**Hand-over after the customer visit: foam-frame six-rotor toy**

The customer, a toy importer, wants a large, ready-to-fly radio-controlled hexacopter with a hexagonal foam frame. It is for teenagers and adults who are learning to fly outdoors, and who will hit walls and land hard. The order is 30,000 a year.

What it must do:
- Fly for 6 minutes on one pack, drawing about 60 W on average.
- Weigh 420 g in flight.
- Turn its rotors at no more than 6,000 rpm, for noise.
- Measure at most 850 mm across and 120 mm high, for doorways and the carton.
- Meet a flat wall with foam before blades, and take a 10 N level push anywhere on its edge without damage.
- Survive landing flat on a hard floor at 1 m/s.
- Burn nothing when grass or a branch stops a rotor.
- Let the owner change a pack without tools, and a propeller or a worn rotating part with one small screwdriver.

What it must work with:
- The importer's pack: two lithium cells, 7.4 V, 1.0 Ah, 20 A, 58 g, 86 x 29 x 16 mm. All leads leave one end: a keyed power plug and a charging plug. Packs vary by 0.5 mm in width and swell by up to 1 mm in thickness.
- The importer's 2.4 GHz hand transmitter. Transmitter and charger are not part of this job.

Cost aim: 30 euros ex works, without pack and transmitter. The customer will walk away well above that.

We are a plastics moulder with a small metal shop, a circuit-board line and hand assembly. The only foam we can mould weighs 150 g per litre, which is heavy for something that flies. Please look at that first.

**Design reasoning**

## What the pack leaves for each rotor

Six minutes at 60 W is 6 Wh, or 81% of the pack's 7.4 Wh. That is 10 W a rotor.

Our foam will push the craft over 420 g. I expect about 493 g, so I size the drive for that: 0.81 N of lift each. A 190 mm propeller sweeps 0.0284 m². Its ideal hover power is 0.81 x √(0.81 / (2 x 1.2 x 0.0284)) = 2.8 W. The drive may therefore waste almost three quarters of its input, which a cheap motor, a gear and a moulded blade can manage.

The other load cases:
- Landing at 1 m/s: ½ x 0.49 x 1² = 0.245 J.
- A 10 N push along the edge, 386 mm from the centre. Six foam supports at 113 mm share it: 10/6 + 3.86/(6 x 0.113) = 7.4 N on the worst.

## Foam that may not carry, and may not be solid

| Choice | Taken | Rejected, and why |
|---|---|---|
| What carries the rotors | a star of carbon tubes, with the foam as a separate layer | the foam: 1 N at a guard's tip bends it about 10 mm (estimate); a tube gives 0.5 mm under hover lift |
| Arms | 5 mm square carbon tube, 3.7 g | ABS box of equal stiffness: about 15 mm square with 1.3 mm walls, 15 g, or 68 g more for six |
| Foam | cored from below to 3 mm, with webs | solid: the middle cell alone is 55,400 mm² x 52 mm x 150 g/l = 430 g |
| Propeller | 190 mm, geared | 100 mm, direct: 1.9 times the ideal power, so about 3 minutes, and far over 6,000 rpm |
| Overall size | 775 mm over the furthest corners | 850 mm: the foam grows by 20%, or 35 g, which eats what the larger propellers save |
| Motor | brushed, one transistor each | brushless: six three-phase bridges, 36 transistors for 6, against the cost aim |

Seven honeycomb cells form the body: a closed one over the electronics and six open ones round the rotors. The foam reaches 34 mm beyond the blades. It stands on six posts clamped to the tubes and touches no rotor pod, so a wall's blow goes past the gears.

## Landing on six springs

The belly is 13.7 mm above the floor. If the arms use all of that, six feet at 6 N absorb ½ x 36 N x 13.7 mm = 0.247 J, just the landing's energy if the rotors still carry the weight. The tubes bend about 5 mm at 6 N. If hub, pods and play give nothing, the tubes alone stop the craft in 8.2 mm, but at 9.9 N a foot. I size for that, and it needs a drop test. Beyond it, hoops on the battery cage meet the floor and lead the blow round the pack into four posts of the hub.

At the hub's mouth a tube then carries 9.9 N x 228 mm = 2.3 N m. Even at its 2.1 mm locking hole (section modulus about 12 mm³) that is about 190 MPa, low for carbon.

The hub turns this moment into a couple of about 90 N over 25 mm. One ring above the tubes takes the thrust and one below takes the pull. I estimate 41 MPa in its ABS, about where that yields, so both rings must be thickened.

## Turning 36,000 rpm into 6,000

| Each rotor | Hover | Full throttle |
|---|---|---|
| Lift | 0.81 N | about 1.4 N (estimate) |
| Rotor torque | 12 mN m | 22 mN m |
| Motor torque, a sixth | 2.0 mN m | 3.7 mN m |
| Supply current | about 1.3 A | 2.7 A |

A 10-tooth brass pinion drives a 60-tooth acetal gear, module 0.5, at 17.5 mm centres. The tooth force is 22 / 15 = 1.5 N. Full torque at full speed would be 13.8 W from 20 W of input. I doubt that so small a motor gives both at once, so I count on 1.4 N, or 1.7 times the weight.

The shaft is a 2.99 mm steel tube that slides in two 3 x 6 x 2.5 mm ball bearings. Lift passes through the propeller's cross screw, the shaft and the gear's hub into the lower bearing.

I expect the motor's can at 70 °C in hover and 95 °C in a long climb. The pod is therefore PA6, with slots that let the downwash reach the can.

## A stopped rotor

A blocked motor of 0.85 ohm would draw 7.4 / 0.85 = 8.7 A through 3 A plugs. The board measures each motor's current and holds it to 3 A. A rotor that speeds up also runs at that limit, so the limit alone proves nothing. A blocked one shows by its missing back-voltage: over 1 A at less than 1.6 V per ampere for 0.5 s stops all six.

## Pieces for 30,000 craft a year

| Piece | Material | Process, and what it asks |
|---|---|---|
| Foam body | polyurethane foam | poured; flat underside as parting, 2° draft, but 0.5° on the webs |
| Hub | ABS | moulded; channels alternately floored and roofed, so no slides |
| Battery cage | PA6 | moulded with its sprung catch |
| Clamp post, cap, retainer | ABS | moulded; only the post needs splits |
| Pod housing | PA6 | moulded, two slides |
| Motor cover | PA6 | moulded, drawn along the arm |
| Spur gear | acetal | moulded; bore and teeth in one mould half |
| Pinion | brass C360 | turned, then hobbed |
| Rotor shaft | stainless 304 tube | turned, milled, ground |
| Propellers, two hands | PP | moulded |
| Flight board | FR4, four layers | etched, placed, soldered |
| Canopy, battery pad | PVC, soft foam | die cut, self-adhesive |

Bought: tubes, motors, bearings, LEDs, connectors, aerial, grommets and 44 screws.

## Wires inside the arms

Two 1.1 mm motor wires and two 0.8 mm LED wires run in each tube's 4 mm bore. The six harnesses are alike. Their plugs, 13.3 mm over the diagonal, rise through a 14 mm hole in the board. On every second arm the motor's two wires are swapped at its tags, so that neighbours turn opposite ways. A fork in the hub grips the supply leads ahead of their solder.

## Assembly, and what the owner can reach

1. Push the tubes into the hub and lock them.
2. Build the pods on the bench, push them on and lock them.
3. Draw in the harnesses, solder motors and LEDs, and snap on the covers.
4. Fit the board, plugs, battery pad and cage.
5. Clamp on the posts, lower the foam, screw down its retainers and stick on the canopy.
6. Slide each shaft up with its gear; fit the propeller and its cross screw.
7. Slide in the pack until the catch drops.

One screw frees a propeller, and the shaft then drops out with its gear. Six screws free the foam. The pack's bay is 1.2 mm wider (0.9 mm at its floor) and 1.6 mm higher than the pack, and a soft pad takes up the height.

## Check against the brief

| Target | Verdict |
|---|---|
| 6 minutes, 60 W | to be tested; 8 A x 7.4 V = 59 W expected in hover |
| 420 g | **missed**: about 493 g with wires, 17% over; the foam body alone is about 176 g; it must be bought in a lighter foam, such as expanded polypropylene, of at most (176 - 73) / 176 x 150 = 88 g/l, or 88 / 1.25 = 70 g/l once the higher rim adds about a quarter to its volume (estimate); stiffness, price and whether its beads fill 3 mm walls have to be worked out |
| 6,000 rpm | to be tested: 36,000 / 6 = 6,000 at 7.4 V, but a full pack gives 8.4 V and up to 6,800; the controller therefore caps the motors' mean voltage at 7.4 V, and 6,800 x 7.4 / 8.4 = 6,000; the cap must be lower if some motors run fast |
| 850 mm, 120 mm high | met: 775 mm at the widest, 107 mm high |
| Foam meets a wall first | met, by 34 mm when level, and up to a lean of about 60°, as the blades' tips reach only 17 mm above the rim |
| 10 N push | to be tested; about 18 MPa in the worst post's stem; the stress in the foam guards has to be worked out first |
| Landing at 1 m/s | not shown: the hub may yield; to be tested once its rings are thicker |
| Stopped rotor | to be tested |
| Pack without tools | met: a thumb moves the catch's hook by 7.1 mm, which strains its PA6 arm by 1.5 x 2 x 7.1 / 38² = 1.5%, little for PA6; for a swollen pack, see below |
| Parts with one screwdriver | met for propeller, shaft and gear; **missed** for the bearings, which are pressed in, and for the motor with its pinion, which is soldered to its wires; both must come in a spare pod, held by its one screw and joined by a plug outside it; the motor's wires must be swapped ahead of that plug, so that one pod suits every arm, and their way out of the tube has to be worked out |
| The importer's pack | met in size: 29.5 mm goes into 29.9 mm, and 17 mm into 17.6 mm; but swelling squeezes the 2.5 mm pad to 0.6 mm, and if a hand can't draw the pack out then, the pad must be softer or thinner |
| Transmitter | 2.4 GHz receiver on the board; the importer must name the transmitter's protocol; pairing to be tested |
| 30 euros | not costed; brushed motors, six identical harnesses and a hub mould without slides serve it |

What stays open:
- The rim falls to 59.5 mm at the tips, so the blades' outer sweep stands about 15 mm above it. The guard stops walls, not fingers or twigs. The rim must rise by over 20 mm, above the blades at full throttle and out of their way in a 10 N push, which adds weight and calls for a short screwdriver; a test with a dummy finger must show whether the openings need a net too. The model that follows, like the list of pieces, has none of the changes asked for here and in the table, and can't be released before the rim and the hub's rings are changed.
- The guards are soft: about 10 mm per newton at a tip. How far a level 10 N push moves them toward the blades has to be worked out, and may call for more webs.
- The can is hot after a flight, and a cover alone would leave it bare at its window and behind its open back, which is 11 mm wide. Posts on the pod screen the can at both, and a rib in the cover splits the back above them. That leaves slots of at most 5 mm, too narrow for a fingertip. They also pass less air, so the can's heat in a long climb has to be tested.
- The cover sits about 0.2 mm from that can, which could soften ABS. It is therefore PA6 like the pod, and needs a long-climb test too.

design.py (build123d, millimetres) builds the pieces and their assembly, and ends with product, the parts list, where each made piece names the folder of its shop programs. Its other words: bodies: what moves as one, the first standing still; joins: how the copies of a body hold; joints: a tree, each at 0 in the pose drawn; after: joints that move first; holds_by: the pair that keeps a setting, or hand, or load; couples: gears, screws, belts and cables; cables: drawn only; order: each copy with the way it comes from, and how far; show: about six seconds of the product at work; comes_out: pulls right out; limbs: a latch, tab or flap that bends as part of its piece; yearly: how many are made in a year; spec: the ratings, loads, sizes and flows of such a product; aside: pushed off its place meanwhile; drives: what moves each axis; balances: it walks, flies, swims or balances. Part 1 of 2:

FILE: design.py
"""Foam-frame RC hexacopter: a honeycomb guard of foam over a star of six carbon rods with geared, brushed rotor pods."""

import functools
import math

from build123d import *


# Heights count from the floor. An arm's pieces are drawn with x pointing away from the hub.

# ---- Layout
ROTOR_R = 250
ARMS = [270, 330, 30, 90, 150, 210]          # rotors 1 to 6
BLADE_ANGLES = [180, 238, 300, 4, 56, 118]
WALL, THIN = 1.3, 1                          # of the hard mouldings, where they carry load and where they don't
DRAFT, SHUT_OFF = 1, 3                       # of walls, and of edges where steel shuts on steel
FILLET, ROOT_FILLET = 0.65, 0.5              # inside corners where walls meet, and at the roots of ribs and bosses
RIB_R, CRUSH = 0.35, 0.1                     # crush ribs stand this far into what they grip, on each side

# ---- Foam body
CELL = 146                                   # edge of a honeycomb cell
CELL_FLAT = CELL * math.cos(math.radians(30))
FOAM_Z, RIM_Z, DECK_Z, CAP_Z = 35, 59.5, 87, 106.5
FOAM_DRAFT = 2
FOAM_WALL = 3
WEB_T, WEB_DRAFT = 2.7, 0.5                  # a web at its edge; it thickens toward the skin
SPOKE_HALF, ROOT_WEB_X, BRACE_X, FORK_X, FORK_Y = 19.5, 155, 240, 270, 32   # where the webs end, along a spoke and across it
GUARD_W, GUARD_LAND, GUARD_R = 19.5, 1, 80   # rim at its narrowest, flat on its crest, corners of the opening
SHOULDER_IN, SHOULDER_OUT = 16, 13           # depth of the opening's rounded shoulder at the hub and at the tip
SHOULDER_ARC = (30, 75)                      # the shoulder is the part of an ellipse between these angles
CAP_FOOT, CAP_TOP = 117, 103.5               # radii over the corners
CEILING_Z, DOME_Z = DECK_Z - FOAM_WALL, CAP_Z - FOAM_WALL
DOME_FOOT, DOME_TOP = 114.5, 101.3
PORT_D, PORT_R = 41, 61
POST_R = 113
WELL_L, WELL_W, WELL_Z = 25, 19, 72
BOSS_L, BOSS_W, BOSS_Z = 33, 27, 67
WELL_HOLE = 7.6
CANOPY_T, CANOPY_MARGIN = 0.08, 1

# ---- Rods and screws
ROD, ROD_BORE, ROD_L, ROD_Z = 5, 4, 200, 40.5
ROD_FROM = 13
ROD_LO, ROD_HI = ROD_Z - ROD / 2, ROD_Z + ROD / 2
ROD_SLOT, ROD_ROOF = ROD + 0.15, ROD_HI + 0.1
ROD_CORNER, SLOT_CORNER = 0.3, 0.35          # the rod's rounded edges, and the corners of a channel that just clear them
SLEEVE_LO, SLEEVE_HI = ROD_LO - WALL, ROD_HI + WALL
SCREW_D, SCREW_L, PILOT, CLEAR = 1.7, 5, 1.3, 1.9
ROD_HOLE, LOCK_Z = 2.1, ROD_LO + 0.9 - SCREW_L   # a screw seats on its boss at LOCK_Z, and its blunt tip stands in a hole in the rod's lower wall
BOARD_SCREW_L = 6

# ---- Hub, cage and battery
HUB_R, HUB_RIM, HUB_FLANGE = 38, 1.2, 5
ROOF_FROM, ROOF_TO = 20, 31                  # the rod's channel is roofed here and floored elsewhere
LINTEL_FROM, LINTEL_TO, LINTEL_T = 37.3, 40.5, 2.4   # a second roof, at the mouth, on which the rod bears flat in flight and in a landing
LOCK_R, LOCK_BOSS_D = 35, 4.4                # the screw that locks a rod
STRUT_R, STRUT_Z, STRUT_TOP, TIE_R = 11.9, 42.4, 49, 16   # rings over the wires and under the rods
STRUT_W, TIE_W, CHANNEL_W = 2.2, 2.8, ROD_SLOT + 2 * WALL + 0.2   # the two rings and a channel, at the parting
POST_D, POST_TIP_D, GUSSET_R, GUSSET_Z = 4.6, 3.8, 5.5, 27        # the cage's posts, and how far their gussets reach out and down
POST_BAR_L = 60.6                            # a bar that carries two of these posts ends inside a channel at either side
LEAD_D, LEAD_Y, LEAD_SLOT = 2.2, -38.7, 1.8  # the power leads and the fork that grips them
CAGE_L, CAGE_W, CAGE_Z, CAGE_TOP = 66, 32.8, 15.2, 24
EAR_X, EAR_Y, EAR_Z, EAR_T = 10.5, 18.8, 20, 1.5
WAIST = 30                                   # length of the cage's low middle
SLOT_W, SLOT_PITCH = 6.5, 9.5
HOOP_W, HOOP_H, BEAD_H = 1.4, 1.5, 0.5       # hoops round the cage's middle, and beads at its ends
BATTERY_L, BATTERY_W, BATTERY_H, BATTERY_NOSE = 86, 29, 16, 10
BAY_W, HEADROOM = CAGE_W - 2 * WALL, 1.6     # room for a pack that is 0.5 too wide and has swollen by a tenth
BATTERY_X, BATTERY_Z = -CAGE_L / 2 + 1.6, CAGE_Z + WALL
BATTERY_END = BATTERY_X + BATTERY_L
CATCH_X, CATCH_Z, CATCH_T, CATCH_SLIT = 17.5, 17, 2, 1.2   # root, lower edge and thickness of the sprung arm that holds the pack, and its slit
CATCH_OPEN = 11                              # degrees by which it gives way
HOOK_X, HOOK_Y, HOOK_RAMP, TAB_L = BATTERY_END + 1, -8, 35, 15   # its hook, and the lead-in that is also the thumb's tab
PAD_D, PAD_BORE, PAD_T = 37, 27, 2.5         # a soft ring under the hub presses the pack down with about 10 N
TIE_Z = BATTERY_Z + BATTERY_H + HEADROOM

# ---- Board
BOARD, BOARD_T, BOARD_Z, BOARD_CORNER = 60, 1, 50.5, 3
BOARD_PITCH, BOARD_HOLE, WIRE_HOLE = 49, 4.6, 14
GROMMET_D, GROMMET_LIP, SPIGOT_D, BOARD_POST_D = 6.6, 1.3, 3.2, 5.4
BOARD_TOP = BOARD_Z + BOARD_T
SPIGOT_TOP = BOARD_TOP + GROMMET_LIP - 0.5   # the screw seats here, and squeezes the grommet by a set amount
XH_PITCH, XH_HOLE, XH_L, XH_W, XH_H, PLUG_TOP = 2.5, 0.95, 12.4, 5.75, 7, 9.8   # JST XH, four poles
SOCKETS = [(0, -25, 0), (25, -8, 90), (25, 8, 90), (0, 25, 180), (-25, 8, 270), (-25, -8, 270)]   # x, y, turn
POWER_PADS, POWER_HOLE = [(11, -25.5), (16.4, -25.5)], 1.75   # plus and minus
AERIAL_PAD, AERIAL_HOLE, AERIAL_L = (-15, 27.5), 0.6, 31        # a quarter wave

# ---- Clamp post, cap and retainer
BASE_L, BASE_W, BASE_Z = 28, 22, 63
HEAD_L, HEAD_HALF = 14, 3.9
STEM_L, STEM_W, STEM_T = 8, 6.6, 1.8         # the stem's cross, along the rod and across it, and its main web
CLAMP_X, CLAMP_Y, CAP_T = 4.6, 4.9, 1.4
CLAMP_CRUSH = 0.07                           # of the ribs above the rod, and again of those below it
LUG_W, LUG_Z = 4, 41
PEG_D, PEG_L = ROD_HOLE - 0.1, 0.9           # a peg in the saddle finds a hole in the rod's upper wall
STUD_D, STUD_Z = 4.2, 68.6                   # the post's stud, on which the retainer seats
RETAINER_L, RETAINER_W = 20, 15
PINCH = 0.5                                  # by which the retainer squeezes the well's floor

# ---- Gears: 20 degree involute, with shifted profiles
MODULE, PINION_TEETH, GEAR_TEETH, SHIFT = 0.5, 10, 60, 0.3
PINION_BACKLASH, GEAR_BACKLASH = 0.04, 0.12
CENTRES = MODULE * (PINION_TEETH + GEAR_TEETH) / 2
RATIO = GEAR_TEETH / PINION_TEETH
GEAR_Z, GEAR_W, GEAR_WEB, GEAR_HUB_Z = 28.5, 2.5, 0.8, 26.5
PINION_Z, PINION_W, PINION_BORE, PINION_LEAD = 27.9, 3.4, 1.48, 0.3
PINION_D = MODULE * (PINION_TEETH + 2 + 2 * SHIFT)

# ---- Pod
SHROUD_R, SHROUD_WALL, SHROUD_Z, SHROUD_TOP = 17.2, THIN, 27.5, 34
SPOKES, SPOKE_Z = [0, 80, -80, 148, -148], 32
TOWER_D, TOWER_TOP = 8.6, 59
BEARING_BORE, BEARING_D, BEARING_W, INNER_RING_D = 3, 6, 2.5, 3.9   # ball bearing MR63
BALL_D, BALL_CIRCLE = 1, 4.5
BEARING_CRUSH, NOSE_R = 0.06, 2.25           # of the ribs round an outer ring; the noses of gear and propeller touch the inner rings only
MOTOR_D, MOTOR_FLATS, MOTOR_L, MOTOR_SHAFT, MOTOR_Z = 12, 10, 25, 1.5, 34.5   # N50 can
MOTOR_BOSS, TERMINAL_Y, TERMINAL_H, MOTOR_GRIP = 1, 3.4, 2.5, 11
POD_HALF, SEAT_TOP, SEAT_END = 6.25, 53, -22.7
SCREEN_TOP, SCREEN_GAP = MOTOR_Z + MOTOR_L - 0.1, 2.5   # posts on the seat keep fingers off the hot can; the slot between them and the cover's cheeks
VENT_Z, VENT_Y, VENT_W, FLUE_W = 41, 3.2, 2.4, 4.2   # two slots that show the motor's can, and a third under the cover
TAIL_X = -CENTRES - MOTOR_D / 2 - WALL
BEAM_X, BEAM_HALF, BEAM_TOP, SOCKET_X, WELL_X = -38, 5.1, 46.8, -50, -36
BEAM_WALL, COLLAR_L, COLLAR_H = 1.1, 1.5, 0.4
ROD_END = ROD_FROM + ROD_L - ROTOR_R
POD_LOCK_X = -41                             # the screw that locks the pod on its rod
LED_X, LED_D = -28, 3
FOOT_R, FOOT_ROOT_R, FOOT_ARC = 20.3, 18.8, 48   # outer radius at the floor and at the shroud, and half the arc
FOOT_INSIDE = [(FOOT_R - 1.4, 0), (16.8, 12), (SHROUD_R - SHROUD_WALL, SHROUD_Z)]   # r, z: the wall is thickest at the middle rung
FOOT_WINDOWS = [(-5.9, 22.8, 10, 8), (5.9, 22.8, 10, 8), (0, 10.5, 22, 10.2)]   # y, z, width, height
COVER_Z, COVER_TOP, COVER_END, COVER_WALL = 34.8, 68, -11.5, 1.1
BRIDGE_TOP, NOTCH_W, BARB = 48, 7, 0.7       # the bridge between the cover's cheeks, the wires' notch in it, and how far the barbs catch
CHEEK_FILLET = 0.3                           # of bridge and barbs: a quarter of the wall, which leaves no sink and clears the beam
SLOPE_FOOT, SLOPE_TOP, WINDOW_X, BARB_END = -33.5, -25.5, -18, -25.3

# ---- Rotor
SHAFT_D, SHAFT_BORE, SHAFT_L, SHAFT_Z = BEARING_BORE - 0.01, 2, 44, GEAR_HUB_Z   # a tube that slides through both bearings
KNURL_L, SHAFT_CHAMFER, FLAT_Y, FLAT_L = 5, 0.2, 0.5, 2   # the gear's knurl, and the flat that clocks and drives the propeller
SHAFT_TOP = SHAFT_Z + SHAFT_L
END_FLOAT = 0.4                              # of the shaft, between gear and propeller: lift bears on the lower bearing, and the tower grows freely
PROP_Z, PROP_TOP, PROP_HUB_D = TOWER_TOP + END_FLOAT, 79.9, 6.8
CROSS_Z, CROSS_D, CROSS_L, CROSS_SEAT = 66, 1.4, 6, 2.8   # the propeller's screw
CROSS_PILOT, CROSS_HOLE = 1.1, 1.6           # its hole in the propeller, and in the shaft
# Blade sections: radius, then y and z of the leading edge, y and z of the trailing edge, camber, thickness.
ROOT_ROWS = [(0, 8.5, 78.3, -8.5, 78.3, 0.4, 2.2), (6.5, 10, 78.9, -8.5, 76.3, 0.7, 2), (13, 10, 78.8, -12.5, 73.8, 1.1, 1.7), (19.5, 9.5, 78.4, -16.3, 71.4, 1.3, 1.4)]
BLADE_ROWS = [ROOT_ROWS[-1], (57, 8.1, 77.4, -11.3, 73.1, 0.9, 1.1), (95, 6.6, 76.4, -6.3, 74.5, 0.5, 0.9)]
BLADE_EDGE, BLADE_NOSE, TIP_ROUND = 0.8, 0.3, 4

ON_BASE = (Align.CENTER, Align.CENTER, Align.MIN)


def level(z):
    return Plane.XY.offset(z)


def polar(r, angle):
    return r * math.cos(math.radians(angle)), r * math.sin(math.radians(angle))


def rise(length, angle):
    return length * math.tan(math.radians(angle))


def off_axis(edge):
    """How far the middle of an edge lies from the z axis."""
    return math.hypot(edge.center().X, edge.center().Y)


def circles(builder, radius, z):
    """The round edges of one size on one level."""
    return builder.edges().filter_by(GeomType.CIRCLE).filter_by_position(Axis.Z, z - 0.01, z + 0.01).filter_by(lambda edge: abs(edge.radius - radius) < 0.01)


# ======================================================================== Foam body

def crest_z(x):
    """The top of the guards falls evenly from the deck's edge to the tips."""
    return DECK_Z + (RIM_Z - DECK_Z) * (x - CELL_FLAT) / (2 * CELL_FLAT)


def opening_section(inset, corner, z_in, z_out):
    """A cell's hexagon, set in by inset, on a plane that tilts from z_in at the hub to z_out at the tip; its four outer corners are round."""
    tilt = math.atan2(z_out - z_in, 2 * CELL_FLAT)
    plane = Plane((2 * CELL_FLAT, 0, (z_in + z_out) / 2), x_dir=(math.cos(tilt), 0, math.sin(tilt)), z_dir=(-math.sin(tilt), 0, math.cos(tilt)))
    corners = [polar(CELL * (1 - inset / CELL_FLAT), 30 + 60 * k) for k in range(6)]
    with BuildSketch() as section:
        Polygon(*[(x / math.cos(tilt), y) for x, y in corners], align=None)
        fillet(section.vertices().sort_by(Axis.X)[2:], corner)
    return plane * section.face()


@functools.cache
def opening(wall=0):
    """The room of one rotor: a rounded shoulder that grows out of the sharp hexagon, and a drafted side below it; with a wall, the back of these faces."""
    (start, end), sections = map(math.radians, SHOULDER_ARC), []
    wide, deep = math.sin(end) - math.sin(start), math.cos(start) - math.cos(end)
    for step in range(5):
        angle = start + (end - start) * step / 4
        inward, down = (math.sin(angle) - math.sin(start)) / wide, (math.cos(start) - math.cos(angle)) / deep
        slope = math.atan2(SHOULDER_IN / deep * math.sin(angle), (GUARD_W - GUARD_LAND) / wide * math.cos(angle))
        back, sunk = wall * math.sin(slope), wall * math.cos(slope) - 0.2
        sections.append(opening_section(GUARD_LAND + (GUARD_W - GUARD_LAND) * inward - back, 4 + (GUARD_R - 4) * inward + back,
                                        DECK_Z - SHOULDER_IN * down - sunk, RIM_Z - SHOULDER_OUT * down - sunk))
    with BuildPart() as room:
        loft(sections)
        loft([sections[-1], opening_section(GUARD_W + 1 - wall, GUARD_R - 1 + wall, FOAM_Z - 1, FOAM_Z - 1)], ruled=True)
    return room.part


def honeycomb(wall=0):
    """The seven cells with their sloping top and six openings; with a wall, the hollow under them."""
    with BuildPart() as cells:
        with BuildSketch(level(FOAM_Z)):
            outline = []
            for arm in range(30, 390, 60):
                x, y = polar(2 * CELL_FLAT, arm)
                outline += [(x + dx, y + dy) for dx, dy in (polar(CELL, arm + turn) for turn in (-90, -30, 30))]
            Polygon(*outline, align=None)
            offset(amount=rise(RIM_Z - FOAM_Z, FOAM_DRAFT) - wall, kind=Kind.INTERSECTION)
        extrude(amount=DECK_Z - FOAM_Z + 1, taper=FOAM_DRAFT)
        for size, z in ((4, FOAM_Z - 1), (4, crest_z(4 * CELL_FLAT)), (1, DECK_Z)):
            with BuildSketch(level(z - wall)):
                RegularPolygon(size * CELL, 6)
        loft(ruled=True, mode=Mode.INTERSECT)
        with PolarLocations(0, 6, 30):
            add(opening(wall), mode=Mode.SUBTRACT)
    return cells.part


@functools.cache
def foam_skin():
    """The body from outside, still solid beneath."""
    cells = honeycomb()
    with BuildPart() as skin:
        for radius, z in ((CAP_FOOT, DECK_Z), (CAP_TOP, CAP_Z)):
            with BuildSketch(level(z)):
                RegularPolygon(radius, 6)
        loft()
        add(cells)
        with BuildSketch(level(DECK_Z)):
            with PolarLocations(POST_R, 6, 30):
                SlotOverall(WELL_L, WELL_W, rotation=90)
        extrude(amount=WELL_Z - DECK_Z, taper=FOAM_DRAFT, mode=Mode.SUBTRACT)
    return skin.part


def web(start, end):
    """An upright web under the skin, between two places in plan."""
    run = Vector(end) - Vector(start)
    with BuildPart() as plate:
        for z in (FOAM_Z - 1, DECK_Z):
            with BuildSketch(Plane((*start, z), x_dir=run, z_dir=(0, 0, 1))):
                Rectangle(run.length, WEB_T + 2 * rise(z - FOAM_Z, WEB_DRAFT), align=(Align.MIN, Align.CENTER))
        loft()
    return plate.part


def guard_webs():
    """One web closes a spoke's root, a brace crosses the spoke against twisting, two tie it into the fork of the rims, and one backs the rim at its tip"""
    return [web((ROOT_WEB_X, -SPOKE_HALF - 3), (ROOT_WEB_X, SPOKE_HALF + 3)), web((ROOT_WEB_X, -SPOKE_HALF), (BRACE_X, SPOKE_HALF + 1)),
            *[web((2 * CELL, 0), (FORK_X, side * FORK_Y)) for side in (-1, 1)], web(polar(3 * CELL_FLAT - GUARD_W, 30), polar(3 * CELL_FLAT, 30))]


@functools.cache
def foam_room():
    """The hollow under guards, deck and cap, round the webs and the six bosses, with the ports and the rods' notches."""
    cells, webs = honeycomb(FOAM_WALL), guard_webs()
    with BuildPart() as boss:
        with BuildSketch(level(DECK_Z)):
            with Locations((POST_R, 0)):
                SlotOverall(BOSS_L, BOSS_W, rotation=90)
        extrude(amount=BOSS_Z - DECK_Z, taper=FOAM_DRAFT)
        fillet(boss.faces().sort_by(Axis.Z)[0].edges(), 2.5)
        with Locations((POST_R, 0, BOSS_Z)):
            Cone(WELL_HOLE / 2 + 0.4, WELL_HOLE / 2, WELL_Z - BOSS_Z, align=ON_BASE, mode=Mode.SUBTRACT)
    with BuildPart() as room:
        for radius, z in ((DOME_FOOT, CEILING_Z), (DOME_TOP, DOME_Z)):
            with BuildSketch(level(z)):
                RegularPolygon(radius, 6)
        loft()
        add(cells)
        with BuildSketch(level(FOAM_Z)):
            with PolarLocations(CELL_FLAT + GUARD_W - 4, 6, 30):
                Rectangle(GUARD_W, ROD + 1.2)
        extrude(amount=ROD_HI + 0.3 - FOAM_Z, taper=3)
        with BuildSketch(level(DOME_Z)):
            Circle(PORT_D / 2 + 0.2)
            with PolarLocations(PORT_R, 6, 30):
                Circle(PORT_D / 2 + 0.2)
        extrude(amount=CAP_Z - DOME_Z, taper=3)
        with PolarLocations(0, 6, 30):
            add(boss.part, mode=Mode.SUBTRACT)
        with PolarLocations(0, 6):
            add(webs, mode=Mode.SUBTRACT)
    return room.part


def make_foam_body():
    with BuildPart() as body:
        add(foam_skin())
        add(foam_room(), mode=Mode.SUBTRACT)
    return body.part


CANOPY_R, CANOPY_CORNER = CAP_TOP - CANOPY_MARGIN, 2


def make_canopy():
    """The glossy, self-adhesive sheet on the cap."""
    with BuildPart() as canopy:
        with BuildSketch() as sheet:
            RegularPolygon(CANOPY_R, 6)
            fillet(sheet.vertices(), CANOPY_CORNER)
        extrude(amount=CANOPY_T)
    return canopy.part


# ======================================================================== Hub and battery cage

def window(z_seat, z_open, start, end, corner=SLOT_CORNER, round_ends=False, draft=0.6):
    """A length of a rod's channel, from the face that the rod lies on to the side that is open, with round corners along that face."""
    depth = abs(z_open - z_seat)
    with BuildPart() as room:
        for z, longer, wider in ((z_seat, 0, 0), (z_open, rise(depth, SHUT_OFF), rise(depth, draft))):
            with BuildSketch(level(z)):
                with Locations(((start + end) / 2, 0)):
                    Rectangle(end - start + 2 * longer, ROD_SLOT + 2 * wider)
        loft()
        corners = room.edges().filter_by(lambda edge: abs(edge.center().Z - z_open) > 0.1)
        fillet(corners if round_ends else corners.filter_by(Axis.X), corner)
    return room.part


def channel_mouth():
    """The lead-in under the lintel."""
    with BuildPart() as mouth:
        for x, flare in ((LINTEL_TO - 0.8, -0.1), (LINTEL_TO + 0.1, 0.45)):
            with BuildSketch(Plane.YZ.offset(x)):
                with Locations((0, ROD_HI + flare)):
                    Trapezoid(ROD_SLOT + 2 * flare + 0.3, ROD + 3, 90 - DRAFT, align=(Align.CENTER, Align.MAX))
        loft()
    return mouth.part


def channel_windows():
    """What opens one rod channel: from above where it has a floor, from below where it has a roof."""
    above = [window(ROD_LO, STRUT_TOP, ROD_FROM, ROOF_FROM), window(ROD_LO, STRUT_TOP, ROOF_TO, LINTEL_FROM)]
    below = [window(ROD_ROOF, LOCK_Z - 1, ROOF_FROM + 0.1, ROOF_TO - 0.1, ROOT_FILLET), window(STRUT_Z, TIE_Z - 1, STRUT_R - 3, ROD_FROM - 0.1),
             window(ROD_HI, SLEEVE_LO - 0.1, LINTEL_FROM + 0.2, LINTEL_TO + 1), channel_mouth()]
    return above, below


def channel_troughs():
    """The room between a channel's gussets: over its roof, and under its floor on both sides of the tie ring."""
    return [window(SLEEVE_HI, STRUT_TOP, ROOF_FROM - 1, ROOF_TO + 1, ROOT_FILLET),
            *[window(SLEEVE_LO, TIE_Z - 1, *span, ROOT_FILLET, round_ends=True) for span in ((STRUT_R, TIE_R - TIE_W / 2), (TIE_R + TIE_W / 2, ROOF_FROM + 1))]]


def star(radius):
    """A disc and the six channels in plan, with round corners where they meet."""
    with BuildSketch() as outline:
        Circle(radius)
        with PolarLocations(LINTEL_TO, 6, 30):
            Rectangle(LINTEL_TO - STRUT_R, CHANNEL_W, align=(Align.MAX, Align.CENTER))
        fillet(outline.vertices().filter_by(lambda corner: abs(Vector(corner).length - radius) < 0.01).filter_by(lambda corner: abs(corner.Y) > 0.01), FILLET)
    return outline.sketch


def hub_pockets():
    """The openings between rim, tie ring, channels, and the two bars that carry the cage's posts. They widen downward, and all their corners are round."""
    with BuildPart() as pockets:
        with BuildSketch(level(GUSSET_Z)):
            Circle(HUB_R - HUB_RIM - 0.15)
            Circle(TIE_R + TIE_W / 2, mode=Mode.SUBTRACT)
            Circle(TIE_R - TIE_W / 2)
            Circle(STRUT_R - STRUT_W, mode=Mode.SUBTRACT)
            with PolarLocations(0, 3, 30):
                Rectangle(2 * HUB_R, CHANNEL_W, mode=Mode.SUBTRACT)
            with GridLocations(0, 2 * EAR_Y, 1, 2):
                Rectangle(POST_BAR_L, WALL + 0.2, mode=Mode.SUBTRACT)
            with GridLocations(2 * EAR_X, 2 * EAR_Y, 2, 2):
                Circle(POST_D / 2, mode=Mode.SUBTRACT)
            with GridLocations(2 * EAR_X, 2 * EAR_Y + GUSSET_R, 2, 2):
                SlotOverall(GUSSET_R + 1, WALL + 0.2, rotation=90, mode=Mode.SUBTRACT)
            offset(amount=-FILLET - 0.1)
            offset(amount=FILLET + 0.1 + rise(SLEEVE_HI - GUSSET_Z, DRAFT))
        extrude(amount=SLEEVE_HI - GUSSET_Z, taper=DRAFT)
    return pockets.part


def make_hub():
    seat_z, post_z, flange_z = BOARD_Z - GROMMET_LIP, EAR_Z + EAR_T, SLEEVE_HI - THIN
    bore, crest, lintel_z, beyond = STRUT_R - STRUT_W / 2, TIE_R + 2, ROD_HI + LINTEL_T, LINTEL_TO + 1
    (above, below), troughs, pockets = channel_windows(), channel_troughs(), hub_pockets()
    rim, crown = level(SLEEVE_HI) * star(HUB_R), level(SLEEVE_HI) * star(STRUT_R + STRUT_W / 2)
    with BuildPart() as hub:
        # Rim and six channels. The arms' bending closes through a strut ring above and a tie ring below, toward which the channels' walls deepen
        extrude(rim, amount=TIE_Z - SLEEVE_HI, taper=DRAFT)
        extrude(crown, amount=STRUT_TOP - SLEEVE_HI, taper=DRAFT)
        with BuildSketch(Plane.XZ):
            Polygon((bore + 0.1, SLEEVE_LO), (TIE_R - TIE_W / 2 - 1, TIE_Z), (crest, TIE_Z), (ROOF_TO - 1, SLEEVE_LO), (beyond, SLEEVE_LO),
                    (beyond, lintel_z), (ROOF_TO + 2, lintel_z), (crest, STRUT_TOP), (bore + 0.1, STRUT_TOP), (bore, SLEEVE_HI), align=None)
        revolve(mode=Mode.INTERSECT)
        # Posts of the battery cage; the pockets leave three gussets of each cone
        with GridLocations(2 * EAR_X, 2 * EAR_Y, 2, 2):
            with Locations((0, 0, GUSSET_Z)):
                Cone(POST_TIP_D / 2 + 0.06, GUSSET_R, SLEEVE_HI - GUSSET_Z, align=ON_BASE)
            with Locations((0, 0, post_z)):
                Cone(POST_TIP_D / 2, POST_TIP_D / 2 + 0.06, GUSSET_Z - post_z, align=ON_BASE)
        add(pockets, mode=Mode.SUBTRACT)
        # The rim's flange, and the strut ring's lower edge
        with BuildSketch(Plane.XZ):
            with Locations((HUB_R - HUB_FLANGE, flange_z)):
                Rectangle(HUB_FLANGE - HUB_RIM / 2, THIN, align=Align.MIN)
            Polygon((bore, SLEEVE_HI), (bore + 0.1, STRUT_Z), (bore + STRUT_W - 0.1, STRUT_Z), (bore + STRUT_W, SLEEVE_HI), align=None)
        revolve()
        fillet(hub.edges().filter_by_position(Axis.Z, flange_z - 0.01, flange_z + 0.01).filter_by(lambda edge: off_axis(edge) > HUB_R - HUB_FLANGE + 0.1), FILLET)
        # A fork pinches the two power leads, so that no pull reaches their solder
        with BuildSketch(level(SLEEVE_HI)):
            with Locations((sum(x for x, _ in POWER_PADS) / 2, LEAD_Y + 0.8)):
                RectangleRounded(12, 7.6, 1)
            Circle(HUB_R - 1, mode=Mode.SUBTRACT)
            with Locations(*[(x, LEAD_Y - 3) for x, _ in POWER_PADS]):
                SlotCenterToCenter(6.4, LEAD_SLOT, rotation=90, mode=Mode.SUBTRACT)
        extrude(amount=-2.4)
        # Bosses of the screws that lock the rods
        with BuildSketch(level(SLEEVE_LO)):
            with PolarLocations(LOCK_R, 6, 30):
                Circle(LOCK_BOSS_D / 2)
        extrude(amount=LOCK_Z - SLEEVE_LO, taper=DRAFT)
        fillet(circles(hub, LOCK_BOSS_D / 2, SLEEVE_LO), ROOT_FILLET)
        # Posts of the board, with spigots for its grommets
        with GridLocations(BOARD_PITCH, BOARD_PITCH, 2, 2):
            with Locations((0, 0, ROD_HI)):
                Cylinder(3.3, WALL, align=ON_BASE)
            with Locations((0, 0, SLEEVE_HI)):
                Cone(BOARD_POST_D / 2, BOARD_POST_D / 2 - 0.1, seat_z - SLEEVE_HI, align=ON_BASE)
            with Locations((0, 0, seat_z)):
                Cone(SPIGOT_D / 2 + 0.02, SPIGOT_D / 2 - 0.02, SPIGOT_TOP - seat_z, align=ON_BASE)
            with Locations((0, 0, SPIGOT_TOP - BOARD_SCREW_L - 0.6)):
                Cone(PILOT / 2 - 0.04, PILOT / 2 + 0.03, BOARD_SCREW_L + 0.6, align=ON_BASE, mode=Mode.SUBTRACT)
            with Locations((0, 0, ROD_HI)):
                Cylinder(1.2, 1.8, align=ON_BASE, mode=Mode.SUBTRACT)
        fillet(circles(hub, BOARD_POST_D / 2, SLEEVE_HI), ROOT_FILLET)
        with PolarLocations(0, 6, 30):
            add([*above, *below, *troughs], mode=Mode.SUBTRACT)
            with Locations(((ROOF_FROM + ROOF_TO) / 2, 0, ROD_HI - CRUSH + RIB_R)), GridLocations(0, 3, 1, 2):
                Cylinder(RIB_R, ROOF_TO - ROOF_FROM - 1.5, rotation=(0, 90, 0))
        with PolarLocations(LOCK_R, 6, 30), Locations((0, 0, LOCK_Z)):
            Cone(PILOT / 2 + 0.03, PILOT / 2 - 0.02, ROD_LO - LOCK_Z, align=ON_BASE, mode=Mode.SUBTRACT)
        with GridLocations(2 * EAR_X, 2 * EAR_Y, 2, 2):
            with Locations((0, 0, post_z)):
                Cone(PILOT / 2 + 0.03, PILOT / 2 - 0.02, SCREW_L - 0.5, align=ON_BASE, mode=Mode.SUBTRACT)
            with Locations((0, 0, post_z + 9)):
                Cone(0.9, 1.05, SLEEVE_HI - post_z - 9, align=ON_BASE, mode=Mode.SUBTRACT)
    return hub.part


def cage_room():
    """The battery's room, open upward and at the lead end, where it flares."""
    with BuildPart() as room:
        with BuildSketch(level(CAGE_TOP)):
            with Locations((BATTERY_X - 0.15, 0)):
                Rectangle(CAGE_L + 1, BAY_W, align=(Align.MIN, Align.CENTER))
        extrude(amount=BATTERY_Z - CAGE_TOP, taper=DRAFT)
        fillet(room.edges().filter_by(Axis.X).group_by(Axis.Z)[0], 1.2)
        with BuildSketch(level(CAGE_TOP)):
            with Locations((CAGE_L / 2 + 1, 0)):
                Rectangle(5, BAY_W + 0.7)
        extrude(amount=BATTERY_Z - 0.2 - CAGE_TOP, taper=SHUT_OFF)
    return room.part


def catch_faces():
    """The catch in plan, from root to tip: the side toward the pack, with hook and lead-in, and its back."""
    flank = -BAY_W / 2
    (run, fall), (back_x, back_y) = polar(TAB_L, -HOOK_RAMP), polar(WALL, -90 - HOOK_RAMP)
    tip = (HOOK_X + 0.8 + run, HOOK_Y + fall)
    inside = [(WAIST / 2 + 0.3, flank), (HOOK_X, flank), (HOOK_X, HOOK_Y), (HOOK_X + 0.8, HOOK_Y), tip]
    crook = (HOOK_X + CATCH_T, HOOK_Y + back_y - rise(CATCH_T - 0.8 - back_x, HOOK_RAMP))
    back = [(WAIST / 2 + 0.3, flank - CATCH_T), (HOOK_X + CATCH_T, flank - CATCH_T), crook, (tip[0] + back_x, tip[1] + back_y)]
    return inside, back


def leaning_prism(corners, z):
    """Drawn down from the cage's top edge, with the lean that drafts both sides of the catch."""
    with BuildPart() as prism:
        with BuildSketch(level(CAGE_TOP)):
            Polygon(*corners, align=None)
        extrude(amount=CAGE_TOP - z, dir=(-rise(1, 0.6), rise(1, 1.3), -1))
    return prism.part


def make_battery_cage():
    room, waist_top, (inside, back) = cage_room(), EAR_Z + EAR_T, catch_faces()
    catch = leaning_prism([*back, *inside[::-1]], CATCH_Z)
    hoops = [(SLOT_PITCH / 2, EAR_Z + 0.5, HOOP_H), ((WAIST + HOOP_W) / 2, CAGE_TOP, HOOP_H), ((CAGE_L - HOOP_W) / 2, CAGE_TOP, BEAD_H)]
    with BuildPart() as cage:
        with BuildSketch(level(CAGE_TOP)):
            Rectangle(CAGE_L, CAGE_W)
        extrude(amount=CAGE_Z - CAGE_TOP, taper=DRAFT)
        fillet(cage.edges().filter_by(Axis.X).group_by(Axis.Z)[0], 2.5)
        # Hoops and beads. In a landing over 1 m/s the hoops meet the floor, and lead the blow round the pack into the hub's posts
        for x, top, proud in hoops:
            with BuildPart() as hoop:
                with BuildSketch(level(top)):
                    with GridLocations(2 * x, 0, 2, 1):
                        Rectangle(HOOP_W, CAGE_W + 2 * BEAD_H)
                extrude(amount=CAGE_Z - proud - top, taper=DRAFT)
                fillet(hoop.edges().filter_by(Axis.X).group_by(Axis.Z)[0], 3)
        with BuildSketch(level(EAR_Z)):
            with GridLocations(2 * EAR_X, 0, 2, 1):
                SlotCenterToCenter(2 * EAR_Y, 4.8, rotation=90)
            RectangleRounded(WAIST - 0.2, CAGE_W + 4, 1.5)   # a flange stiffens the waist
        extrude(amount=EAR_T)
        add(room, mode=Mode.SUBTRACT)
        with Locations((0, 0, waist_top)):
            Box(WAIST, 2 * CAGE_W, CAGE_TOP, align=ON_BASE, mode=Mode.SUBTRACT)
        # Six slots that wrap round the lower edges, and a cross slit
        with BuildSketch(level(CAGE_Z)):
            with GridLocations(SLOT_PITCH, CAGE_W / 2 + 6, 3, 2):
                RectangleRounded(SLOT_W + 0.2, CAGE_W / 2 + 2, 2)
            with Locations((19, 0)):
                RectangleRounded(2.4, 16, 1)
        extrude(amount=EAR_Z - 0.8 - CAGE_Z, taper=2, mode=Mode.SUBTRACT)
        # Four spare screw bosses, shorter than the hoops, and four dimples on the underside
        with Locations((0, 0, CAGE_Z - THIN)), GridLocations(42, 20, 2, 2):
            Cone(1.6, 1.7, THIN, align=ON_BASE)
            Cylinder(PILOT / 2, THIN + WALL, align=ON_BASE, mode=Mode.SUBTRACT)
        with Locations((26, 0, CAGE_Z)), GridLocations(4, 5, 2, 2):
            Cylinder(0.8, 0.3, align=ON_BASE, mode=Mode.SUBTRACT)
        # One flank runs on as a sprung arm, whose hook drops behind the pack's lead end
        with Locations((CATCH_X, CATCH_SLIT - BAY_W / 2, 0)):
            Box(CAGE_L, CAGE_W, CAGE_TOP, align=(Align.MIN, Align.MAX, Align.MIN), mode=Mode.SUBTRACT)
        add(catch)
        with Locations((0, 0, waist_top)), GridLocations(2 * EAR_X, 2 * EAR_Y, 2, 2):
            Hole(CLEAR / 2, EAR_T)
    return cage.part


def make_battery_pad():
    """Self-adhesive, open-cell foam, drawn at its free thickness; it takes up the pack's scatter and keeps it off the tie ring"""
    with BuildPart() as pad:
        Cylinder(PAD_D / 2, PAD_T, align=ON_BASE)
        Hole(PAD_BORE / 2)
    return pad.part


# ======================================================================== Fixing of the foam

def post_saddle():
    return window(ROD_ROOF, ROD_LO, -HEAD_L / 2 - 0.5, HEAD_L / 2 + 0.5, ROOT_FILLET)


def dish_pockets():
    """Four pockets with round corners and floors, between the stud and the ribs that bear on the foam"""
    with BuildPart() as pockets:
        with BuildSketch(level(BOSS_Z)) as plan:
            SlotOverall(BASE_L - 2 * THIN - 0.2, BASE_W - 2 * THIN - 0.2, rotation=90)
            Rectangle(BASE_W, THIN, mode=Mode.SUBTRACT)
            Rectangle(THIN, BASE_L, mode=Mode.SUBTRACT)
            Circle(STUD_D / 2 + 0.1, mode=Mode.SUBTRACT)
            fillet(plan.vertices().filter_by(lambda corner: min(abs(corner.X), abs(corner.Y)) < THIN), FILLET + 0.1)
        extrude(amount=BASE_Z + THIN - BOSS_Z, taper=DRAFT)
        fillet(pockets.edges().group_by(Axis.Z)[0], ROOT_FILLET)
    return pockets.part


def make_clamp_post():
    head_z, head_top, dish_z, saddle, pockets = ROD_LO, SLEEVE_HI + 0.15, BASE_Z - 0.4, post_saddle(), dish_pockets()
    with BuildPart() as post:
        # Head: a saddle on the rod, two screw bosses on one side, the cap's lug on the other
        with BuildSketch(level(head_z)) as head:
            Rectangle(HEAD_L + 2, 2 * HEAD_HALF)
            with Locations((0, CLAMP_Y - 1)), GridLocations(2 * CLAMP_X, 0, 2, 1):
                SlotCenterToCenter(2, 3.8, rotation=90)
            fillet(head.vertices().filter_by_position(Axis.Y, HEAD_HALF - 0.01, HEAD_HALF + 0.01).filter_by_position(Axis.X, -HEAD_L / 2, HEAD_L / 2), FILLET)
        extrude(amount=head_top + 1 - head_z)
        with BuildSketch(Plane.XZ):
            with Locations((0, ROD_Z)):
                Rectangle(HEAD_L, 2 * (head_top - ROD_Z))
        extrude(amount=2 * HEAD_HALF, both=True, taper=DRAFT, mode=Mode.INTERSECT)
        # Oval dish under the foam's boss
        with BuildSketch(level(BOSS_Z)):
            SlotOverall(BASE_L, BASE_W, rotation=90)
        extrude(amount=BASE_Z - BOSS_Z, taper=3)
        fillet(post.edges().filter_by_position(Axis.Z, BASE_Z - 0.01, BASE_Z + 0.01), 1.5)
        for z, inset in ((BASE_Z, 4.2), (dish_z, 12)):
            with BuildSketch(level(z)):
                SlotOverall(BASE_L - inset - 0.2, BASE_W - inset - 0.2, rotation=90)
        loft()
        add(pockets, mode=Mode.SUBTRACT)
        with Locations((0, 0, BOSS_Z)):
            Cone(STUD_D / 2 + 0.03, STUD_D / 2, STUD_Z - BOSS_Z, align=ON_BASE)
        # Stem of cross section, with a collar half way; it is blended into head, collar and dish
        with BuildSketch(level(SLEEVE_HI)) as cross:
            Rectangle(STEM_L, STEM_T)
            Rectangle(WALL, STEM_W)
            fillet(cross.vertices().sort_by_distance((0, 0, 0))[:4], FILLET + 0.1)
        extrude(amount=dish_z - SLEEVE_HI)
        with BuildSketch(level((SLEEVE_HI + BASE_Z - THIN) / 2)):
            Rectangle(STEM_L + 2 * FILLET, STEM_W + 2 * FILLET)
        extrude(amount=THIN)
        roots = post.edges().filter_by(Axis.Z, reverse=True).filter_by_position(Axis.Z, SLEEVE_HI, dish_z + 0.01)
        fillet(roots.filter_by(lambda edge: abs(edge.center().X) < STEM_L / 2 + 0.01 and abs(edge.center().Y) < STEM_W / 2 + 0.01), ROOT_FILLET)
        with Locations((0, -HEAD_HALF, LUG_Z - 0.8)):
            Box(LUG_W, 2 * (WALL + 0.1), 1.6)
        add(saddle, mode=Mode.SUBTRACT)
        with Locations((0, 0, ROD_ROOF - PEG_L)):
            Cone(PEG_D / 2 - 0.2, PEG_D / 2, PEG_L, align=ON_BASE)
        # The cap seats on the bosses, and the rod crushes these ribs and the cap's
        with Locations((0, 0, ROD_HI - CLAMP_CRUSH + RIB_R)), GridLocations(0, 3, 1, 2):
            Cylinder(RIB_R, HEAD_L - 2, rotation=(0, 90, 0))
        with Locations((0, CLAMP_Y, head_z)), GridLocations(2 * CLAMP_X, 0, 2, 1):
            Cylinder(PILOT / 2, SCREW_L - 0.5, align=ON_BASE, mode=Mode.SUBTRACT)
        with Locations((0, 0, STUD_Z)):
            Hole(PILOT / 2, SCREW_L - 0.5)
    return post.part


CAP_UNDER, CAP_BACK = ROD_LO - CAP_T, -HEAD_HALF - 0.1


def loop_eye():
    with BuildPart() as eye:
        with BuildSketch(level(CAP_UNDER)):
            with Locations((0, CAP_BACK - WALL / 2)):
                Rectangle(LUG_W + 0.9, WALL + 0.8)
        extrude(amount=LUG_Z - CAP_UNDER, taper=3)
    return eye.part


def make_clamp_cap():
    under, back, eye = CAP_UNDER, CAP_BACK, loop_eye()
    with BuildPart() as cap:
        with BuildSketch(level(under)) as plate:
            with Locations((0, back)):
                Rectangle(HEAD_L, CLAMP_Y + 2.1 - back, align=(Align.CENTER, Align.MIN))
            fillet(plate.vertices().group_by(Axis.Y)[-1], 2)
            with Locations((0, CLAMP_Y)), GridLocations(2 * CLAMP_X, 0, 2, 1):
                Circle(CLEAR / 2, mode=Mode.SUBTRACT)
        extrude(amount=CAP_T)
        with Locations((0, 0, ROD_LO + CLAMP_CRUSH - RIB_R)), GridLocations(0, 3, 1, 2):
            Cylinder(RIB_R, HEAD_L - 2, rotation=(0, 90, 0))
        # The loop hangs on the post's lug, so that two screws on the other side close the cap on the rod
        with BuildSketch(level(under)):
            with Locations((0, back - WALL / 2)):
                Rectangle(LUG_W + 4.4, WALL + 0.2)
        extrude(amount=LUG_Z + 2 - under, taper=DRAFT)
        add(eye, mode=Mode.SUBTRACT)
    return cap.part


def make_foam_retainer():
    """An oval washer in the well, whose spigot seats on the post, so that the foam is pinched by a set amount"""
    flange_z = WELL_Z - PINCH
    with BuildPart() as retainer:
        with BuildSketch(level(flange_z)):
            SlotOverall(RETAINER_L, RETAINER_W, rotation=90)
        extrude(amount=THIN)
        with BuildSketch(level(flange_z)):
            Circle(WELL_HOLE / 2 - 0.2)
        extrude(amount=STUD_Z - 0.8 - flange_z, taper=2)
        with Locations((0, 0, STUD_Z + WALL)):
            Cone(2.2, 2.3, flange_z - STUD_Z, align=ON_BASE, mode=Mode.SUBTRACT)
        with Locations((0, 0, STUD_Z - 0.8)):
            Cylinder(STUD_D / 2 + 0.15, 0.8, align=ON_BASE, mode=Mode.SUBTRACT)
        with Locations((0, 0, STUD_Z + WALL)):
            Hole(CLEAR / 2, WALL)
    return retainer.part


# ======================================================================== Pod

def shroud_outline(inset):
    """The gear's circle, drawn out to a tail round the pinion."""
    radius, half, knee, end = SHROUD_R - inset, POD_HALF + 0.2 - inset, -CENTRES - 3.5 + inset / 3, TAIL_X - 0.5 + 1.4 * inset
    touch = math.degrees(math.atan2(half, knee) - math.acos(radius / math.hypot(knee, half)))
    with BuildSketch() as outline:
        with BuildLine():
            Polyline(polar(radius, touch), (knee, half), (end, half), (end, -half), (knee, -half), polar(radius, -touch))
            ThreePointArc(polar(radius, -touch), (radius, 0), polar(radius, touch))
        make_face()
    return outline.sketch


def motor_outline(play=0):
    """An N50 can: round, with two flats."""
    with BuildSketch() as outline:
        Circle(MOTOR_D / 2 + play)
        Rectangle(2 * MOTOR_D, MOTOR_FLATS + 2 * play, mode=Mode.INTERSECT)
    return outline.sketch


def foot_windows():
    """The foot's three windows, as prisms along x."""
    with BuildPart() as windows:
        with BuildSketch(Plane.YZ.offset(FOOT_R + 2)):
            for y, z, width, height in FOOT_WINDOWS:
                with Locations((y, z)):
                    RectangleRounded(width + 0.2, height + 0.2, 2.2)
        extrude(amount=-FOOT_R + 5, taper=DRAFT)
    return windows.part


def foot():
    """A curved ladder that flares down from the outer side of the shroud, which thickens toward it."""
    flank = Plane((0, 0, 0), x_dir=(*polar(1, FOOT_ARC + 90), 0), z_dir=(*polar(1, FOOT_ARC), 0))
    with BuildPart() as flank_cut:
        with BuildSketch(flank) as side:
            Polygon((-3.5, -1), (14, -1), (14, SHROUD_Z), (1.6, SHROUD_Z), (0, 0), (-3.5, 0), align=None)
            fillet(side.vertices().filter_by_position(Axis.X, 1, 2), 5)
            fillet(side.vertices().filter_by_position(Axis.X, -0.1, 0.1), 3)
        extrude(amount=FOOT_R + 2)
        mirror(about=Plane.XZ)
    windows = foot_windows()
    with BuildPart() as ladder:
        with BuildSketch(Plane.XZ):
            Polygon((FOOT_R, 0), (FOOT_ROOT_R, SHROUD_Z), (SHROUD_R - 0.3, SHROUD_TOP), (SHROUD_R - 0.6, SHROUD_TOP), (SHROUD_R - 0.6, SHROUD_Z), *FOOT_INSIDE[::-1], align=None)
        revolve(revolution_arc=SPOKES[1])
        mirror(about=Plane.XZ)
        with BuildSketch():
            Rectangle(3 * FOOT_R, 2 * (SHROUD_R - 0.3 + rise(SHROUD_Z, DRAFT)))
        extrude(amount=SHROUD_TOP, taper=DRAFT, mode=Mode.INTERSECT)
        add([flank_cut.part, windows], mode=Mode.SUBTRACT)
    return ladder.part


def rod_socket_bore():
    """The rod's square seat, with its crush ribs and lead-in, and the wires' way into the pod."""
    with BuildPart() as bore:
        with Locations((SOCKET_X - 0.2, 0, ROD_Z)):
            Box(ROD_END - SOCKET_X + 0.2, ROD + 0.08, ROD + 0.08, align=(Align.MIN, Align.CENTER, Align.CENTER))
        with BuildSketch(Plane.YZ.offset(ROD_END)):
            with Locations((0, ROD_Z)), PolarLocations(ROD / 2 - CRUSH + RIB_R, 4), GridLocations(0, 3, 1, 2):
                Circle(RIB_R)
        extrude(amount=SOCKET_X + 1.5 - ROD_END, mode=Mode.SUBTRACT)
        with BuildSketch(Plane.YZ.offset(SOCKET_X - 0.2)):
            with Locations((0, ROD_Z)):
                Rectangle(ROD + 0.8, ROD + 0.8)
        extrude(amount=1, taper=28)
        with Locations((ROD_END, 0, ROD_Z)):
            Cylinder(ROD_BORE / 2 + 0.05, WELL_X + 0.4 - ROD_END, rotation=(0, 90, 0), align=ON_BASE)
    return bore.part


UNDER_BEAM = [(2 * SOCKET_X, SHROUD_Z), (TAIL_X + 0.3, SHROUD_Z), (TAIL_X - 0.2, SLEEVE_LO), (2 * SOCKET_X, SLEEVE_LO)]   # the tail's end leans out under the beam

def make_pod_housing():
    ladder, bore = foot(), rod_socket_bore()
    outer, inner = ([level(z) * shroud_outline(inset + rise(z - SHROUD_Z, DRAFT)) for z in (SHROUD_Z, SHROUD_TOP)] for inset in (0, SHROUD_WALL))
    can, mouth, floor_z = motor_outline(0.04), motor_outline(0.23), MOTOR_Z - 1.5
    with BuildPart() as pod:
        # Five spokes that rise toward the tower
        for angle in SPOKES:
            reach = SHROUD_R + 1 if abs(angle) > 90 else SHROUD_R - 0.7   # the two inner ones end in the tail
            for z_in, z_out, width in ((SPOKE_Z, SPOKE_Z, 1.5), (SHROUD_TOP + 4.5, SHROUD_TOP - 0.1, 1.25)):
                corners = [(3.6, -width / 2, z_in), (reach, -width / 2, z_out), (reach, width / 2, z_out), (3.6, width / 2, z_in)]
                add(Face(Wire.make_polygon(corners)).rotate(Axis.Z, angle))
            loft()
        # Shroud and foot
        with BuildPart():
            loft(outer)
            loft(inner, mode=Mode.SUBTRACT)
        add(ladder)
        # Tower, with a rib on each side and a web to the motor's seat
        with BuildSketch(level(SPOKE_Z)):
            Circle(TOWER_D / 2)
        extrude(amount=TOWER_TOP - SPOKE_Z, taper=0.6)
        with BuildSketch(level(SPOKE_Z)):
            for angle in SPOKES[1:3]:
                Rectangle(5.8, 1.3, rotation=angle, align=(Align.MIN, Align.CENTER))
            Rectangle(CENTRES - MOTOR_D / 2, 1.4, align=(Align.MAX, Align.CENTER))
        extrude(amount=TOWER_TOP - 3 - SPOKE_Z, taper=0.6)
        # Motor seat
        with BuildSketch(level(floor_z)) as seat:
            with Locations((SEAT_END, 0)):
                Rectangle(MOTOR_D / 2 + WALL - CENTRES - SEAT_END, 2 * POD_HALF + 0.1, align=(Align.MIN, Align.CENTER))
            fillet(seat.vertices().group_by(Axis.X)[-1], 4)
        extrude(amount=SCREEN_TOP - floor_z, taper=0.6)
        # Only its front rises to the can's end, as posts in the cover's window; the cover's cheeks stand on the rest
        with Locations((WINDOW_X + SCREEN_GAP, 0, SEAT_TOP)):
            Box(1.5 * MOTOR_D, 2 * MOTOR_D, MOTOR_D, align=(Align.MAX, Align.CENTER, Align.MIN), mode=Mode.SUBTRACT)
        with BuildSketch(level(floor_z)):
            with Locations((TAIL_X - 0.3, 0)):
                Rectangle(4, 2 * BEAM_HALF - 0.2, align=(Align.MIN, Align.CENTER))
        extrude(amount=SCREEN_TOP - floor_z, taper=0.6)   # two more posts, behind the cover's open back
        with BuildSketch(Plane.XZ):
            Polygon(*UNDER_BEAM, align=None)
        extrude(amount=SHROUD_R, both=True, mode=Mode.SUBTRACT)
        # Beam with the wire well, and the rod's socket
        with BuildPart() as beam:
            with BuildSketch(level(SLEEVE_LO)):
                with Locations((BEAM_X, 0)):
                    Rectangle(SEAT_END + 0.5 - BEAM_X, 2 * BEAM_HALF, align=(Align.MIN, Align.CENTER))
            extrude(amount=BEAM_TOP - SLEEVE_LO, taper=DRAFT)
            fillet(beam.edges().filter_by(Axis.X).group_by(Axis.Z)[-1], ROOT_FILLET)   # clears the cover's round corners
        with BuildSketch(level(SLEEVE_LO)):
            with Locations((SOCKET_X, 0)):
                Rectangle(BEAM_X + 1 - SOCKET_X, ROD + 2 * WALL + 0.2, align=(Align.MIN, Align.CENTER))
        extrude(amount=SLEEVE_HI - SLEEVE_LO, taper=DRAFT)
        with BuildSketch(level(SLEEVE_LO)):
            with Locations((SOCKET_X, 0)):
                Rectangle(COLLAR_L, ROD + 2 * (WALL + COLLAR_H) + 0.2, align=(Align.MIN, Align.CENTER))
        extrude(amount=SLEEVE_HI + COLLAR_H - SLEEVE_LO, taper=DRAFT)
        with BuildSketch(level(BEAM_TOP)):
            with Locations((WELL_X, 0)):
                Rectangle(TAIL_X - 0.1 - WELL_X, 2 * (BEAM_HALF - BEAM_WALL), align=(Align.MIN, Align.CENTER))
        extrude(amount=ROD_LO - BEAM_TOP, taper=DRAFT, mode=Mode.SUBTRACT)
        with Locations((POD_LOCK_X, 0, LOCK_Z)):
            Cone(2, 2.1, SLEEVE_LO - LOCK_Z, align=ON_BASE)
            Cone(PILOT / 2 + 0.03, PILOT / 2 - 0.02, ROD_LO - LOCK_Z + 0.1, align=ON_BASE, mode=Mode.SUBTRACT)
        add(bore, mode=Mode.SUBTRACT)
        with Locations((LED_X, 0, ROD_LO)):
            Hole(LED_D / 2 + 0.08, WALL)   # seat of a 3 mm LED
        # The motor's pocket is drafted, and ribs centre the can in it; the pinion passes its floor
        loft([Pos(-CENTRES, 0, MOTOR_Z) * can, Pos(-CENTRES, 0, SCREEN_TOP) * mouth], mode=Mode.SUBTRACT)
        with Locations((-CENTRES, 0, MOTOR_Z)):
            with Locations(*[polar(MOTOR_D / 2 - CRUSH + RIB_R, angle) for angle in (0, 145, -145)]):
                Cylinder(RIB_R, MOTOR_GRIP, align=ON_BASE)
            with GridLocations(4, MOTOR_FLATS + 2 * (RIB_R - CRUSH), 2, 2):
                Cylinder(RIB_R, MOTOR_GRIP, align=ON_BASE)
        with Locations((-CENTRES, 0, MOTOR_Z)):
            Hole(PINION_D / 2 + 0.35, 1.5)
        # Two slots bare the can to the downwash
        with BuildSketch(level(VENT_Z)):
            with Locations((MOTOR_D / 2 - CENTRES, 0)), GridLocations(0, 2 * VENT_Y, 1, 2):
                Rectangle(MOTOR_D / 2, VENT_W)
            # The air that enters the cover's open back meets the can through a third, and leaves through the well's floor
            with Locations((TAIL_X, 0)):
                Rectangle(MOTOR_D / 2, FLUE_W)
        extrude(amount=SCREEN_TOP + 0.5 - VENT_Z, taper=-DRAFT, mode=Mode.SUBTRACT)
        with Locations(((WELL_X + LED_X) / 2 - 1, 0, ROD_LO)):
            Hole(1.7, WALL)
        # Seats of two MR63 bearings, each with a lead-in, six crush ribs and a shoulder
        seat_r, low, high = BEARING_D / 2 + 0.03, SPOKE_Z + BEARING_W, TOWER_TOP - BEARING_W
        with BuildSketch(Plane.XZ):
            Polygon((0, SPOKE_Z), (seat_r + 0.3, SPOKE_Z), (seat_r + 0.04, SPOKE_Z + 0.3), (seat_r, low), (seat_r - 0.6, low), (seat_r - 0.35, high), (seat_r, high),
                    (seat_r + 0.04, TOWER_TOP - 0.3), (seat_r + 0.3, TOWER_TOP), (0, TOWER_TOP), align=None)
        revolve(mode=Mode.SUBTRACT)
        for start, end in ((SPOKE_Z + 0.5, low), (high, TOWER_TOP - 0.5)):
            with Locations((0, 0, start)), PolarLocations(BEARING_D / 2 - BEARING_CRUSH + RIB_R, 6, 30):
                Cylinder(RIB_R, end - start, align=ON_BASE)
    return pod.part


def cover_outline():
    """The cover from the side: shoulder, slope, top, and the window in which the pod's posts screen the motor's can."""
    motor_top = MOTOR_Z + MOTOR_L + 0.1
    steps = [(BEAM_X - 0.2, BARB_END - 0.3, COVER_Z), (BARB_END, SEAT_END - 0.1, SLEEVE_LO + 0.1), (SEAT_END - 0.1, WINDOW_X, SEAT_TOP + 0.1), (WINDOW_X, COVER_END, motor_top)]
    lower_edge = [corner for start, end, z in steps for corner in ((start, z), (end, z + rise(end - start, SHUT_OFF)))]
    return [*lower_edge, (COVER_END, COVER_TOP - 0.2), (SLOPE_TOP, COVER_TOP), (SLOPE_FOOT, BRIDGE_TOP + 0.25), (BEAM_X - 0.2, BRIDGE_TOP)]


def cover_room():
    """The room between the cover's cheeks; it narrows toward the closed end, and its corners are round."""
    with BuildPart() as room:
        with BuildSketch(Plane.YZ.offset(BEAM_X - 0.2)):
            with Locations((0, COVER_TOP - COVER_WALL + 0.1)):
                Rectangle(2 * BEAM_HALF + 0.7, COVER_TOP - COVER_Z + 4, align=(Align.CENTER, Align.MAX))
        extrude(amount=COVER_END - COVER_WALL - BEAM_X + 0.2, taper=0.6)
        fillet(room.edges().filter_by(lambda edge: edge.center().X > BEAM_X and edge.center().Z > COVER_Z), FILLET)
    return room.part


def cover_notch():
    """The wires' way up through the bridge."""
    with BuildPart() as notch:
        with BuildSketch(Plane.YZ.offset(SLOPE_FOOT + 0.1)):
            with Locations((0, (BEAM_TOP + BRIDGE_TOP) / 2)):
                Rectangle(NOTCH_W, 3)
        extrude(amount=SEAT_END + 1 - SLOPE_FOOT, taper=-SHUT_OFF)
    return notch.part


def along_cheeks(cover, low, high, beyond=0):
    """The long edges inside the cover between two heights."""
    return cover.edges().filter_by_position(Axis.Z, low, high).filter_by(lambda edge: abs(edge.tangent_at().X) > 0.99 and abs(edge.center().Y) > beyond)


def make_motor_cover():
    room, notch, cheek = cover_room(), cover_notch(), BEAM_HALF + 0.35
    with BuildPart() as cover:
        with BuildSketch(Plane.YZ.offset(BEAM_X - 0.2)):
            with Locations((0, COVER_TOP)):
                Rectangle(2 * (cheek + COVER_WALL), 2 * COVER_TOP - 2 * COVER_Z + 2)
        extrude(amount=COVER_END - BEAM_X + 1, taper=0.6)
        add(room, mode=Mode.SUBTRACT)
        # A rib stands 0.3 over the motor's rear bearing and keeps it in; its step beside the bearing keeps the cover from sliding off
        # It runs on to the slope, where it splits the open back into two slots too narrow for a fingertip
        for z, end in ((MOTOR_Z + MOTOR_L + MOTOR_BOSS + 0.3, SLOPE_FOOT + 4), (MOTOR_Z + MOTOR_L + 0.4, -CENTRES + 2.2)):
            with BuildSketch(Plane.YZ.offset(COVER_END - 0.5)):
                with Locations((0, z)):
                    Rectangle(1.2, COVER_TOP - z - 0.5, align=(Align.CENTER, Align.MIN))
            extrude(amount=end - COVER_END + 0.5, taper=0.6)
        flanks = cover.faces().filter_by(lambda face: 0.3 < abs(face.center().Y) < 1 and abs(face.normal_at().Y) > 0.9)
        fillet(flanks.edges().filter_by(lambda edge: edge.center().X > COVER_END - COVER_WALL - 0.1 or edge.center().Z > COVER_TOP - COVER_WALL - 0.7), ROOT_FILLET)
        # A bridge ties the cheeks together; it lies on the beam, and hugs its upper edges, so that the cover can't rock
        for x, less in ((BEAM_X - 0.2, 0.13), (BARB_END, 0)):
            key, under = BEAM_HALF - 0.1 + less, BEAM_TOP + 0.05 + less
            half = [(cheek + 0.5, BRIDGE_TOP + 0.45 - less), (cheek + 0.5, under - 2.4), (key, under - 1), (key, under)]
            with BuildSketch(Plane.YZ.offset(x)):
                Polygon(*[(-y, z) for y, z in half], *half[::-1], align=None)
        loft()
        fillet(along_cheeks(cover, BEAM_TOP, BRIDGE_TOP + 0.5), CHEEK_FILLET)
        add(notch, mode=Mode.SUBTRACT)
        # Barbs snap under the beam
        for side in (-1, 1):
            for x, less in ((BEAM_X - 0.2, 0.13), (BARB_END, 0)):
                tip, top = BEAM_HALF - BARB - 0.05 + less, SLEEVE_LO - 0.05 - less
                barb = [(cheek + 0.7, COVER_Z - 0.2), (cheek + 0.7, top), (tip, top), (tip, SLEEVE_LO - 0.5), (BEAM_HALF + 0.8 + less, COVER_Z - 0.2)]
                with BuildSketch(Plane.YZ.offset(x)):
                    Polygon(*[(side * y, z) for y, z in barb][::side], align=None)
            loft()
        fillet(along_cheeks(cover, SLEEVE_LO - 0.2, SLEEVE_LO, BEAM_HALF), CHEEK_FILLET)
        with BuildSketch(Plane.XZ):
            Polygon(*cover_outline(), align=None)
        extrude(amount=2 * POD_HALF, both=True, mode=Mode.INTERSECT)
    return cover.part


# ======================================================================== Drive

def toothed(teeth, shift, backlash):
    """The outline of a spur gear, with a tooth on +x."""
    pressure, pitch_r = math.radians(20), MODULE * teeth / 2
    base, tip, root = pitch_r * math.cos(pressure), pitch_r + MODULE * (1 + shift), pitch_r - MODULE * (1.25 - shift)
    thickness = MODULE * (math.pi / 2 + 2 * shift * math.tan(pressure)) - backlash

    def half(r):
        roll = math.acos(min(base / r, 1))
        return math.degrees(thickness / (2 * pitch_r) + math.tan(pressure) - pressure - math.tan(roll) + roll)

    start = max(base, root)
    radii = [start, (start + tip) / 2, tip]
    with BuildSketch() as outline:
        with BuildLine():
            for k in range(teeth):
                middle, following = 360 * k / teeth, 360 * (k + 1) / teeth
                for side in (-1, 1):
                    ThreePointArc(*[polar(r, middle + side * half(r)) for r in radii])
                    if start > root:
                        Line(polar(root, middle + side * half(root)), polar(start, middle + side * half(start)))
                Line(polar(tip, middle - half(tip)), polar(tip, middle + half(tip)))
                Line(polar(root, middle + half(root)), polar(root, following - half(root)))
        make_face()
    return outline.sketch
